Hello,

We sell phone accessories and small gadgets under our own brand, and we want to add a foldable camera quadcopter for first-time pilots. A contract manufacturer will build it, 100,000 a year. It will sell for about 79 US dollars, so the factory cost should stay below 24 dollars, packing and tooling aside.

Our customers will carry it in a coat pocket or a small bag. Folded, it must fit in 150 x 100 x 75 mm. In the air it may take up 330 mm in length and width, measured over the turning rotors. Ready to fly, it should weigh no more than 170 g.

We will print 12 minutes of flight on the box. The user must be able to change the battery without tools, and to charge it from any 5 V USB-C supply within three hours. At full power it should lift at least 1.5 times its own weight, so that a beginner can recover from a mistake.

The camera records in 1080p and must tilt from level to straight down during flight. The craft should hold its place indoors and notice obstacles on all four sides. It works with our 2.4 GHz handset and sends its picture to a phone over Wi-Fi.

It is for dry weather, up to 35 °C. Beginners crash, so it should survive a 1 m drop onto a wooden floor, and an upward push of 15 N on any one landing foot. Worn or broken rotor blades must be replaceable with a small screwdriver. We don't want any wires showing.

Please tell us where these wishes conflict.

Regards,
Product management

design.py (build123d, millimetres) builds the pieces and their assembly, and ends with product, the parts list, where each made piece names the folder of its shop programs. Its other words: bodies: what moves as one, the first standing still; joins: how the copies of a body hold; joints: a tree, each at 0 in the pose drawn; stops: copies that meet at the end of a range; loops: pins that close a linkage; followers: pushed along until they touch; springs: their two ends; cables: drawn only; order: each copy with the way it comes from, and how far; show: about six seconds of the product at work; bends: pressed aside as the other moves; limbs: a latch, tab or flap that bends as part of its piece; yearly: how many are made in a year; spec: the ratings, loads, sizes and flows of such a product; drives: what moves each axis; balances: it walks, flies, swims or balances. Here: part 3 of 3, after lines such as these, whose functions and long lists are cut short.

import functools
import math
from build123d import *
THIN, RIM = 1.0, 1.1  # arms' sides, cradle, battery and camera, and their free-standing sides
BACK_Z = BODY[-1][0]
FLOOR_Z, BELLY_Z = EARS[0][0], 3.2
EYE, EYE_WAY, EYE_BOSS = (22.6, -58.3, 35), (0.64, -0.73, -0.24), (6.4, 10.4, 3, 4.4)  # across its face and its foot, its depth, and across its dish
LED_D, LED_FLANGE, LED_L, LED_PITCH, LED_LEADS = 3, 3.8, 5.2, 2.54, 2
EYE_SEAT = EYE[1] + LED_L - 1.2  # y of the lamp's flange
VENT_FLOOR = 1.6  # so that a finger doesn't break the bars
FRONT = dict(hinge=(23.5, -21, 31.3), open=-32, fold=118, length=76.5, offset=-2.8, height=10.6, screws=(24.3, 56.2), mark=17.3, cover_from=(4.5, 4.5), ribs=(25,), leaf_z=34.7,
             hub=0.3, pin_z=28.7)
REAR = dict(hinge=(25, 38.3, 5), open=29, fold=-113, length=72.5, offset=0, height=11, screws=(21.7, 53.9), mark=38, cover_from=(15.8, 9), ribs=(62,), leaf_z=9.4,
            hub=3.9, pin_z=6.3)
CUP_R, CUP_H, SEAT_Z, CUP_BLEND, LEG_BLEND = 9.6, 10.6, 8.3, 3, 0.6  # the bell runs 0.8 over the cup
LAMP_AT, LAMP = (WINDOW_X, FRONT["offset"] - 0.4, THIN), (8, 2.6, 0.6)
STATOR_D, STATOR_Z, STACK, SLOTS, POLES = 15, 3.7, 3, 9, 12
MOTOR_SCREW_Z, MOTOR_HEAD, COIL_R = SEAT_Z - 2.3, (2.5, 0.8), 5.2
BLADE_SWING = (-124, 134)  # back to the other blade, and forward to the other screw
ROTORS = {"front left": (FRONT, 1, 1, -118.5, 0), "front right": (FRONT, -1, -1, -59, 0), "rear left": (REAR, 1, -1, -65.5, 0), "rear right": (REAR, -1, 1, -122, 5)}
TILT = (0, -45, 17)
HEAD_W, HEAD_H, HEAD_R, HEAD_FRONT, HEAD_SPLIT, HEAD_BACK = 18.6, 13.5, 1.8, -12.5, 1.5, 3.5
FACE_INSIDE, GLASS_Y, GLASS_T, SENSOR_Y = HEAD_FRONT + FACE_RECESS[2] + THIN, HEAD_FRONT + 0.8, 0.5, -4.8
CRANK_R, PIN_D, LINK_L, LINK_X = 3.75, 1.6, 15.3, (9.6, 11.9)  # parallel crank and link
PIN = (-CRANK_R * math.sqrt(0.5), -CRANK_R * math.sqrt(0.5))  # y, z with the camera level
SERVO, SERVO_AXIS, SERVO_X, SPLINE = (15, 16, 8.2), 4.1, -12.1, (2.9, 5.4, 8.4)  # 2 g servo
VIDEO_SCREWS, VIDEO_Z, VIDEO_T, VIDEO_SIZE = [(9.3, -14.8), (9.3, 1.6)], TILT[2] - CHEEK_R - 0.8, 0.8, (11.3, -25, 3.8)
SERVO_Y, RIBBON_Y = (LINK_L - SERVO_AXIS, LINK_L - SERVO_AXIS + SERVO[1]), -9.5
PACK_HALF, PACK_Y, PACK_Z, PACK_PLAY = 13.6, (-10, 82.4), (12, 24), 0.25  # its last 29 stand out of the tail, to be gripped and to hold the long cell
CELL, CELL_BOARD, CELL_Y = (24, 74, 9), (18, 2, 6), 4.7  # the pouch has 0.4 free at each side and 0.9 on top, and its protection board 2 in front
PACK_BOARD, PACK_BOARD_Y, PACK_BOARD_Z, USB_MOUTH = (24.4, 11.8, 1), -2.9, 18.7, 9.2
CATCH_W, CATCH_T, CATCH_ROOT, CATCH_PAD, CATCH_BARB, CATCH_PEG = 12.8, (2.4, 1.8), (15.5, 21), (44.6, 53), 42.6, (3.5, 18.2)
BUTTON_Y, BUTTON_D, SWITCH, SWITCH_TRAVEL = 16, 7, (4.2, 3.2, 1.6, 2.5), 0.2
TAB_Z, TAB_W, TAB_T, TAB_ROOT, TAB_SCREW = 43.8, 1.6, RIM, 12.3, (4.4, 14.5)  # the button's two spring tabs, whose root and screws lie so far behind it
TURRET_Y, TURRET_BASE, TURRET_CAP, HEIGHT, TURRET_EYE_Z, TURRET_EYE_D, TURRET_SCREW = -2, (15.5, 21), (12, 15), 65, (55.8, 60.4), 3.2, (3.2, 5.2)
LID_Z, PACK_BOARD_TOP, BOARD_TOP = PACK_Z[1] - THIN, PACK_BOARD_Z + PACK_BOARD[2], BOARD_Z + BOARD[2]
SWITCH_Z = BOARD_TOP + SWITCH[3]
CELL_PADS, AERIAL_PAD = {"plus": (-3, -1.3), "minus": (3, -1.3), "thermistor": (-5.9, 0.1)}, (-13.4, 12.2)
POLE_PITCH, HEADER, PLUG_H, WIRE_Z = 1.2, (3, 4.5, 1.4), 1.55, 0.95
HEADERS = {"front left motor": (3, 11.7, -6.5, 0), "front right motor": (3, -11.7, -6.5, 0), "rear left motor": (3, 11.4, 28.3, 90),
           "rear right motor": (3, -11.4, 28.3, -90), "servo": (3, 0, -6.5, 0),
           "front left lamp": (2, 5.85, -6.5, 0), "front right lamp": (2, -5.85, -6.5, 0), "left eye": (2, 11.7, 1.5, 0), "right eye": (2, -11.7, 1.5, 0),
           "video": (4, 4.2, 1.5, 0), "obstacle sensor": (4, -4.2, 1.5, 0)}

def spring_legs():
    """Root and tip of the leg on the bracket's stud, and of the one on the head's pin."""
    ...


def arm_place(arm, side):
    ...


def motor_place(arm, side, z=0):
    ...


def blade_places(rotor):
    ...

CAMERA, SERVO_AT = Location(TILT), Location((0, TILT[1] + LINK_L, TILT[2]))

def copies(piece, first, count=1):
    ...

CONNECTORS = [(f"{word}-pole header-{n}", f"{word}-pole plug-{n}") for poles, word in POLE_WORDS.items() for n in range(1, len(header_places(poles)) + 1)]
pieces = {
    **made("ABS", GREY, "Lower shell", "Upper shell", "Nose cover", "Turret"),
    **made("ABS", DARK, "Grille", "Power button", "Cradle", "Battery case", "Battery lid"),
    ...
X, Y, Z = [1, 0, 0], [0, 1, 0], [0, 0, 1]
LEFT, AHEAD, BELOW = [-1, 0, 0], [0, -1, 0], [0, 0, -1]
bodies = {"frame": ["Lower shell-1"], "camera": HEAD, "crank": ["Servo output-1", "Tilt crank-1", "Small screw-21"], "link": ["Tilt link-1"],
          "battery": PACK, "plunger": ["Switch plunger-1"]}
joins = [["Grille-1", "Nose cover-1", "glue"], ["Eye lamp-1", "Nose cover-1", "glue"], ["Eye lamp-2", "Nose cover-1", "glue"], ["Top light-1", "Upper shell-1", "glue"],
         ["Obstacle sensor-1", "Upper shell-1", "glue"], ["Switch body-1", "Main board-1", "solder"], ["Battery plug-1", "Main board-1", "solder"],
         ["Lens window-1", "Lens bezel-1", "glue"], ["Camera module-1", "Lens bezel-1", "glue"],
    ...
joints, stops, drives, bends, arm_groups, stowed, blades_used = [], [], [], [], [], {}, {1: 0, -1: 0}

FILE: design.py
for k, (name, rotor) in enumerate(ROTORS.items(), 1):
    arm, side, hand, turn, swung = rotor
    channel, cover = f"{name.capitalize()} arm-1", f"{name.capitalize()} cover-1"
    fixed = [f"Motor {part}-{k}" for part in ("base", "stator", "winding")] + copies("Motor bearing", 2 * k - 1, 2)
    turning = [f"Motor bell-{k}", f"Motor magnets-{k}"]
    screws = copies("Motor screw", 2 * k - 1, 2) + copies("Small screw", 4 * k - 3, 4)
    light = [f"Arm window-{k}", f"Arm lamp-{k}"] if arm is FRONT else []
    bodies[f"{name} arm"] = [channel, cover, *fixed, *screws, *light]
    bodies[f"{name} rotor"] = turning + copies("Blade screw", 2 * k - 1, 2)
    # for folding, the rotor is turned square to the craft and both blades are laid back over the arm
    square = (90 - turn - side * arm["fold"]) % 180 - 90
    laid = ((-90 if arm is FRONT else 90) - turn - square - side * arm["fold"] + 180) % 360 - 180
    stowed[name] = {f"{name} rotor": hand * square, f"{name} blade 1": hand * laid, f"{name} blade 2": -hand * laid - swung}
    joints += [{"name": f"{name} fold", "type": "hinge", "on": "frame", "moves": f"{name} arm",
                "at": arm_place(arm, side).position, "axis": [0, 0, side * math.copysign(1, arm["fold"])],
                "range": [0, abs(arm["fold"])], "after": dict(stowed[name]), "holds_by": [f"Detent leaf-{k}", channel]},
               {"name": f"{name} rotor", "type": "hinge", "on": f"{name} arm", "moves": f"{name} rotor", "at": motor_place(arm, side).position, "axis": [0, 0, hand]}]
    stops += [{"joint": f"{name} fold", "at": at, "between": [channel, "Upper shell-1" if arm is FRONT else "Lower shell-1"]} for at in (0, abs(arm["fold"]))]
    # a rotor lifts 41.5 g at 7,900 rpm and 0.0031 N m, and 79 g at 11,000 rpm and 3 A
    drives += [{"joint": f"{name} rotor", "by": [f"Motor base-{k}", f"Motor bell-{k}"], "rated": 0.004, "peak": 0.0059, "speed": 66000}]
    # the hand takes the arm to its stop; the leaf holds it there with about 0.08 N m, thirteen times the motor's torque
    bends += [[f"Detent leaf-{k}", channel]]
    blades = copies("Blade A" if hand > 0 else "Blade B", blades_used[hand] + 1, 2)
    blades_used[hand] += 2
    for n, place in enumerate(blade_places(rotor), 1):
        bodies[f"{name} blade {n}"] = [blades[n - 1]]
        swing = [end - (n - 1) * swung for end in BLADE_SWING]
        stops += [{"joint": f"{name} blade {n}", "at": at, "between": [blades[n - 1], other]} for at, other in zip(swing, (blades[2 - n], f"Blade screw-{2 * k + 1 - n}"))]
        joints += [{"name": f"{name} blade {n}", "type": "hinge", "on": f"{name} rotor", "moves": f"{name} blade {n}",
                    "at": place.position, "axis": [0, 0, hand], "range": swing, "holds_by": "load"}]
    arm_groups += [*([{"group": f"{name} cover", "steps": [{"put": [cover]}, *({"put": [part], "from": Z, "travel": 12} for part in light)]}] if light else []),
                   {"group": f"{name} arm", "steps": [{"put": [channel]}, {"put": fixed + turning, "from": Z, "travel": 15},
                                                      {"put": [f"@{name} cover" if light else cover], "from": BELOW, "travel": 15}, {"put": screws, "from": BELOW, "travel": 40}]}]
for joint in joints:  # a front leg passes the rear arm only when that is folded
    if joint["name"] in ("front left fold", "front right fold"):
        behind = joint["name"].replace("front", "rear")
        joint["after"].update({**stowed[behind.removesuffix(" fold")], behind: -REAR["fold"]})

CATCH_LIFT = 4
BUTTON_TURN = math.degrees(SWITCH_TRAVEL / (TAB_ROOT + 1))  # it bears on the plunger's far edge
TILT_PIN = [LINK_X[0], TILT[1] + PIN[0], TILT[2] + PIN[1]]
joints += [{"name": "camera tilt", "type": "hinge", "on": "frame", "moves": "crank", "at": SERVO_AT.position, "axis": X, "range": [0, 90]},
           {"name": "link", "type": "hinge", "on": "crank", "moves": "link", "at": [TILT_PIN[0], TILT_PIN[1] + LINK_L, TILT_PIN[2]], "axis": X},
           {"name": "trunnions", "type": "hinge", "on": "frame", "moves": "camera", "at": TILT, "axis": X},
           {"name": "battery", "type": "slide", "on": "frame", "moves": "battery", "at": [0, PACK_Y[1], sum(PACK_Z) / 2],
            "axis": Y, "range": [0, 66], "comes_out": True, "after": {"catch": CATCH_LIFT}},
           # the plunger's dome spring and upper stop are inside the switch
           {"name": "switch", "type": "slide", "on": "frame", "moves": "plunger", "at": [0, BUTTON_Y, SWITCH_Z], "axis": BELOW,
            "range": [0, SWITCH_TRAVEL], "holds_by": ["Switch body-1", "Switch plunger-1"]}]
stops += [{"joint": "battery", "at": 0, "between": ["Battery case-1", "Cradle-1"]},
          {"joint": "switch", "at": SWITCH_TRAVEL, "between": ["Switch plunger-1", "Switch body-1"]}]
drives += [{"joint": "camera tilt", "by": ["Servo case-1", "Servo output-1"], "rated": 0.007, "peak": 0.02, "speed": 60}]

order = [
    *arm_groups,
    {"group": "lens", "steps": [{"put": ["Lens bezel-1"]}, {"put": ["Lens window-1"], "from": Y, "travel": 8}, {"put": ["Camera module-1"], "from": Y, "travel": 8}]},
    {"group": "head", "steps": [{"put": ["Camera case-1"]}, {"put": ["@lens"], "from": Y, "travel": 18}, {"put": ["Camera back-1"], "from": Y, "travel": 8}]},
    {"group": "camera", "steps": [{"put": ["Camera bracket-1"]}, {"put": ["Servo case-1", "Servo output-1"], "from": X, "travel": 28},
                                  {"put": ["Tilt crank-1"], "from": X, "travel": 10},
                                  {"put": ["Small screw-21"], "from": X, "travel": 12},
                                  {"put": ["Tilt spring-1"], "from": X, "travel": 28},
                                  # the head picks up the spring's leg with its lens raised, and is then turned level for the link
                                  {"put": ["@head"], "from": X, "travel": 30}, {"put": ["Tilt link-1"], "from": X, "travel": 10},
                                  {"put": ["Camera cheek-1"], "from": X, "travel": 15},
                                  {"put": ["Small screw-20"], "from": X, "travel": 12}]},
    {"group": "board", "steps": [{"put": ["Main board-1"]}, {"put": ["Switch body-1", "Switch plunger-1", *(header for header, plug in CONNECTORS)], "from": Z, "travel": 5},
                                 {"put": ["Battery plug-1"], "from": BELOW, "travel": 5}]},

    {"group": "top", "steps": [{"put": ["Upper shell-1"]}, {"put": ["Top light-1"], "from": BELOW, "travel": 40}, {"put": ["Obstacle sensor-1"], "from": Z, "travel": 10},
                               {"put": ["Turret-1"], "from": Z, "travel": 20}, {"put": copies("Board screw", 7, 2), "from": BELOW, "travel": 40},
                               {"put": ["Power button-1"], "from": BELOW, "travel": 40}, {"put": copies("Board screw", 9, 2), "from": BELOW, "travel": 40}]},
    {"group": "nose", "steps": [{"put": ["Nose cover-1"]}, {"put": copies("Eye lamp", 1, 2), "from": Y, "travel": 15}, {"put": ["Grille-1"], "from": Z, "travel": 6}]},
    {"group": "contacts", "steps": [{"put": ["Pack board-1"]}, {"put": ["Battery socket-1"], "from": Z, "travel": 5}]},
    {"group": "pack", "steps": [{"put": ["Battery case-1"]}, {"put": ["Battery catch-1"], "from": BELOW, "travel": 6},
                                {"put": ["Cell-1", "@contacts"], "from": Z, "travel": 14}, {"put": ["Battery lid-1"], "from": Z, "travel": 8}]},
    {"put": ["Lower shell-1"]},
    {"put": copies("Hinge pin", 1, 4), "from": Z, "travel": 40},
    {"put": ["Video module-1"], "from": Z, "travel": 42},
    {"put": ["@camera"], "from": AHEAD, "travel": 50},
    {"put": copies("Shell screw", 1, 2) + copies("Board screw", 5, 2), "from": Z, "travel": 40},
    {"put": ["Cradle-1"], "from": Z, "travel": 36},
    {"put": copies("Small screw", 17, 2), "from": BELOW, "travel": 15},
    {"put": ["@board"], "from": Z, "travel": 25},
    {"put": copies("Board screw", 1, 4), "from": Z, "travel": 20},
    {"put": copies("Detent leaf", 1, 4), "from": Z, "travel": 30},
    *({"put": [f"@{name} arm"], "from": Z, "travel": 45} for name in ROTORS),
    {"put": ["@nose"], "from": Z, "travel": 20},
    {"put": [plug for header, plug in CONNECTORS[:-1]], "from": Z, "travel": 20},
    # only the obstacle sensor's lead joins top and bottom: one hand holds the top over the body while the other plugs it in
    {"put": [CONNECTORS[-1][1]], "from": Z, "travel": 20},
    {"put": ["@top"], "from": Z, "travel": 35},
    {"put": copies("Shell screw", 3, 2), "from": BELOW, "travel": 40},
    {"put": copies("Shell screw", 5, 2), "from": Z, "travel": 40},
    {"put": ["Small screw-19"], "from": BELOW, "travel": 40},
    {"put": copies("Blade A", 1, 4) + copies("Blade B", 1, 4), "from": Z, "travel": 10},
    {"put": copies("Blade screw", 1, 8), "from": Z, "travel": 12},
    {"put": ["@pack"], "from": Y, "travel": 68},
]


# ---------------------------------------------------------------- wiring

STEP, RUN_Z, LOOP_Z = 0.7, 7, 31.6  # from wire to wire; the height of their run in an arm, and of their loop in the nose
PHASES, PAIR, FOUR = ("red", "yellow", "black"), ("red", "black"), ("red", "black", "white", "green")


def loom(d, colours, stations, first=None):
    """Wires side by side. A station is a body, a point, their direction and the step from one wire to the next."""
    first = (1 - len(colours)) / 2 if first is None else first
    return [{"d": d, "finish": f"{colour} plastic", "through": [[body, Vector(at) + Vector(step) * (first + k), Vector(way).normalized()] for body, at, way, step in stations]}
            for k, colour in enumerate(colours)]


def placed(place, body, *stations):
    turn = Location((0, 0, 0), place.orientation)
    return [(body, (place * Location(at)).position, *((turn * Location(v)).position for v in (way, step))) for at, way, step in stations]


def on_frame(*stations):
    return [("frame", *station) for station in stations]


def into_plug(name):
    _, x, y, turn = HEADERS[name]
    return placed(Location((x, y, BOARD_TOP), (0, 0, turn)), "frame", ((0, -HEADER[1] / 2, WIRE_Z), Y, (POLE_PITCH, 0, 0)))


def on_right(wires):
    """The mirror images of the left side's wires."""
    return [{**wire, "through": [[body.replace("left", "right"), Vector(-at.X, at.Y, at.Z), Vector(-way.X, way.Y, way.Z)] for body, at, way in wire["through"]]}
            for wire in wires]


def side_looms(lamp_colours):
    """To the motors and lamps of one side, drawn on the left."""
    return loom(0.6, PHASES, front_motor) + loom(0.6, PHASES, rear_motor) + loom(0.4, lamp_colours, lamp_way) + loom(0.4, lamp_colours, eye_way)


def along_arm(arm, *stations):
    return placed(arm_place(arm, 1), "front left arm" if arm is FRONT else "rear left arm", *stations)


def from_motor(arm):
    """Down from the winding and along the channel, one above another between the screw bosses."""
    length, y = arm["length"], arm["offset"]
    return along_arm(arm, ((length - COIL_R, y, SEAT_Z + STATOR_Z - 0.8), BELOW, (STEP, 0, 0)), ((length - COIL_R - 4.2, y, RUN_Z), LEFT, (0, 0, -STEP)),
                     ((arm["screws"][0] - 3, y, RUN_Z), LEFT, (0, 0, -STEP)))


front_loop = [*along_arm(FRONT, ((3.2, -3.1, RUN_Z), (-1, -0.1, 0), (0, 0, STEP)), ((-0.9, -3.45, 2.9), BELOW, (-STEP, 0.13, 0))),
              *on_frame(((20.9, -31.8, LOOP_Z), AHEAD, (-STEP, 0, 0)), ((16.2, -36.6, LOOP_Z), LEFT, (0, STEP, 0)), ((11.4, -31.8, LOOP_Z), Y, (STEP, 0, 0)))]
front_motor = [(body, at, way, -step) for body, at, way, step in from_motor(FRONT)] + front_loop + on_frame(((11.7, -15, 31), Y, (1, 0, 0))) + into_plug("front left motor")
rear_motor = [*from_motor(REAR), *along_arm(REAR, ((6, -1.7, RUN_Z), (-1, -0.2, 0), (0, -0.1, -STEP)), ((2.25, -2.7, 10.6), Z, (-0.65, -0.55, 0))),
              *on_frame(((25, 32.3, 19.6), (-0.8, -0.6, 0.1), (0.4, -0.57, 0)), ((17, 28.3, 25.5), (-0.1, 0, 1), (0, -0.8, 0))),
              *((body, at, way, -step) for body, at, way, step in into_plug("rear left motor"))]
lamp_way = along_arm(FRONT, ((LAMP_AT[0] - LAMP[0] / 2 + 0.8, LAMP_AT[1], THIN + LAMP[2] + 0.2), LEFT, (0, 0.6, 0)),
                     ((FRONT["screws"][0] + 3, FRONT["offset"], RUN_Z - 1.5), LEFT, (0, 0, 0.45)),
                     ((FRONT["screws"][0] - 3, FRONT["offset"], RUN_Z - 1.5), LEFT, (0, 0, 0.45)))
lamp_way += [(body, Vector(at) - Vector(step) * 2.2, way, Vector(step) * 0.65)
             for body, at, way, step in front_loop] + on_frame(((5.85, -15, 31.2), Y, (1, 0, 0))) + into_plug("front left lamp")
# the eyes' and the sensor's wires have loops, so that the nose and the top can be lifted before they are unplugged
eye_way = on_frame(((EYE[0], EYE_SEAT + 1 + LED_LEADS, EYE[2]), Y, (LED_PITCH, 0, 0)), ((15, -45.5, 37.5), LEFT, (0, 0.5, 0)), ((3, -41, 39), Y, (0.5, 0, 0)),
                   ((7.5, -36.5, 39), X, (0, -0.5, 0)), ((11.7, -31, 38), (0, 1, -0.2), (0.5, 0, 0)), ((11.7, -12, 34), (0, 1, -0.2), (0.6, 0, 0)),
                   ((11.7, -4.8, 31.3), (0, 1, -0.6), (1, 0, 0))) + into_plug("left eye")
servo_way = on_frame(((0, TILT[1] + SERVO_Y[1] - 3, TILT[2] + SERVO[2] / 2), Z, (0.6, 0, 0)), ((0, -20.5, 27.5), Z, (0.6, 0, 0)),
                     ((0, -15, 31), (0, 1, -0.1), (0.8, 0, 0))) + into_plug("servo")
video_way = on_frame(((5.8, -11.4, VIDEO_Z + VIDEO_T), Z, (1, 0, 0)), ((5.6, -14.5, 16.5), (0, -1, 1), (0.6, 0, 0)),
                     ((4.6, -17.3, 23), Z, (0.55, 0, 0)), ((3.1, -17.3, 30), Z, (0.55, 0, 0)),
                     ((3.4, -12, 34), Y, (0.55, 0, 0)), ((4.2, -4.8, 31.4), (0, 1, -0.6), (1, 0, 0))) + into_plug("video")
sensor_way = on_frame(((0, TURRET_Y, BACK_Z), BELOW, (0.8, 0, 0)), ((-1.5, -9, 44), AHEAD, (0.55, 0, 0)),
                      ((-4.2, -27, 40), BELOW, (0.55, 0, 0)), ((-4.2, -21, 35.5), Y, (0.55, 0, 0)),
                      ((-4.2, -4.8, 31.4), (0, 1, -0.6), (1, 0, 0))) + into_plug("obstacle sensor")
FLAT = (0, 0, 0)
ribbon_way = [("camera", (0, TILT[1] + SENSOR_Y, TILT[2]), Y, FLAT), ("camera", (0, TILT[1] + HEAD_BACK - 0.3, TILT[2]), Y, FLAT),
              *on_frame(((0, -39.9, 23.6), Y, FLAT), ((0, -38.6, 18.6), BELOW, FLAT), ((0, -37, TILT[2]), Y, FLAT),
                        ((0, -35.6, TILT[2]), Y, FLAT), ((0, -34.25, 15.6), BELOW, FLAT), ((0, -34.25, 13.3), BELOW, FLAT),
                        ((0, -33.15, 12.2), Y, FLAT), ((0, -13, 12.2), Y, FLAT), ((0, RIBBON_Y, VIDEO_Z + VIDEO_T + 0.6), Y, FLAT))]


def cell_lead(d, colour, pad):
    (x, y), bend = CELL_PADS[pad], 3 * d + 0.5
    return loom(d, [colour], [("battery", (x, CELL_Y, PACK_BOARD_Z - bend), AHEAD, FLAT),
                              ("battery", (x, y + bend, PACK_BOARD_Z - bend), AHEAD, FLAT), ("battery", (x, y, PACK_BOARD_Z), Z, FLAT)])


# Rails. PACK: 3.7 V (3.2 to 4.2), 14 A at most, from the cell and its protection board by two 20 AWG leads, the pack board and the blade connector.
#              It feeds only the main switch (two transistors), the regulator's switch (one) and their latch, which draw 2 uA when off.
#        VBAT: PACK through the main switch, for everything else. AUX: 3.7 V, 1 A, from VBAT through a 1.1 A resettable fuse.
#        3V3: 3.3 V, 0.1 A, from PACK through the regulator and its switch. USB: 5 V, 0.5 A, from the pack's USB-C socket to its charger.
# The power button works the latch: a press closes both switches; held for a second it opens them, and so cuts the drives, whatever the processor does.
# Each motor: its own three-phase bridge, shunt and controller on VBAT, which limits it to 3 A, running or blocked (2.45 A rms a lead; 1.3 A in hover),
#        three 28 AWG wires through the arm and its knuckle, a three-pole plug. It has no brake or encoder; the bridge reads its back voltage.
# Tilt servo (AUX, 0.2 A): a pulse output, three wires. Video module (AUX, 0.3 A): the first serial port, four wires; the camera hangs on its ribbon.
# Obstacle sensor (AUX): the second serial port, four wires. Arm and eye lamps (AUX, 10 mA each): a resistor and two wires each.
#        Lamps and their headers are alike on both sides: red runs from the anode to pin 1, the feed, and black to pin 2, ground.
cables = [*side_looms(PAIR), *on_right(side_looms(PAIR[::-1])),
          *loom(0.5, ("white", "red", "black"), servo_way), *loom(0.5, FOUR, video_way), *loom(0.5, FOUR, sensor_way), *loom(0.2, ["#b5761e"], ribbon_way),
          *cell_lead(1.2, "red", "plus"), *cell_lead(1.2, "black", "minus"), *cell_lead(0.4, "white", "thermistor"),
          # radio aerial: a quarter wave, taped to the lower shell's shoulder
          *loom(0.6, ["grey"], on_frame(((*AERIAL_PAD, BOARD_TOP), Z, FLAT), ((-15.6, 9, 32), (-0.5, -1, 0), FLAT), ((-17.6, -1, 29.6), (0, -1, -0.3), FLAT),
                                        ((-20.4, -9, 28.1), (-0.15, -1, -0.05), FLAT), ((-21, -14.8, 27.9), AHEAD, FLAT))),
          *loom(0.6, ["grey"], on_frame(((-VIDEO_SIZE[0], -23.5, VIDEO_Z + VIDEO_T / 2), LEFT, FLAT), ((-13.4, -21.2, 9.5), (0, 1, -0.2), FLAT),
                                        ((-12.6, 3, BELLY_Z + VENT_FLOOR + 0.3), Y, FLAT)))]  # Wi-Fi aerial, taped to the floor

STOWED = {joint: value for pose in stowed.values() for joint, value in pose.items()}
FOLDED = {f"{name} fold": abs(rotor[0]["fold"]) for name, rotor in ROTORS.items()}
product = {
    "name": "Folding camera quadcopter",
    "yearly": 100000,
    "pieces": pieces, "bodies": bodies, "joins": joins, "joints": joints, "stops": stops, "drives": drives, "bends": bends, "cables": cables, "order": order,
    "loops": [{"between": ["link", "camera"], "at": TILT_PIN, "axis": X}],
    "limbs": [{"name": "catch", "of": "Battery catch-1", "box": [[-8, CATCH_ROOT[1], 4], [8, CATCH_PAD[1] + 1, PACK_Z[0]]],
               "at": [0, CATCH_ROOT[1], PACK_Z[0] - CATCH_T[0] / 2], "axis": X, "range": [0, CATCH_LIFT]},
              {"name": "power button", "of": "Power button-1", "box": [[-7, -7, -1], [7, TAB_ROOT, BACK_Z + 1 - SWITCH_Z]],
               "at": [0, BUTTON_Y + TAB_ROOT, TAB_Z + TAB_T / 2], "axis": X, "range": [0, BUTTON_TURN]}],
    "followers": [{"joint": "switch", "between": ["Switch plunger-1", "power button"], "toward": -1}],
    "springs": [{"copy": "Tilt spring-1", "from": ["frame", Vector(TILT) + spring_legs()[0][1]], "to": ["camera", Vector(TILT) + spring_legs()[1][1]]}],
    "balances": True,  # it flies
    "show": [{"move": {**{f"{name} rotor": 1440 for name in ROTORS}, "camera tilt": 90}, "seconds": 2, "steady": True},
             {"move": {**{joint: 2160 + value for joint, value in STOWED.items() if "rotor" in joint}, "camera tilt": 0}, "seconds": 1.2},
             {"move": {joint: value for joint, value in STOWED.items() if "blade" in joint}, "seconds": 0.7},
             {"move": {joint: value for joint, value in FOLDED.items() if "rear" in joint}, "seconds": 0.9},
             {"move": {joint: value for joint, value in FOLDED.items() if "front" in joint}, "seconds": 0.9},
             {"seconds": 0.5, "move": {"power button": BUTTON_TURN}}],
    "spec": {"size": [None, 240, HEIGHT], "grams": 166, "volts": 3.7, "watts": 21.6, "run_hours": 0.2},
}
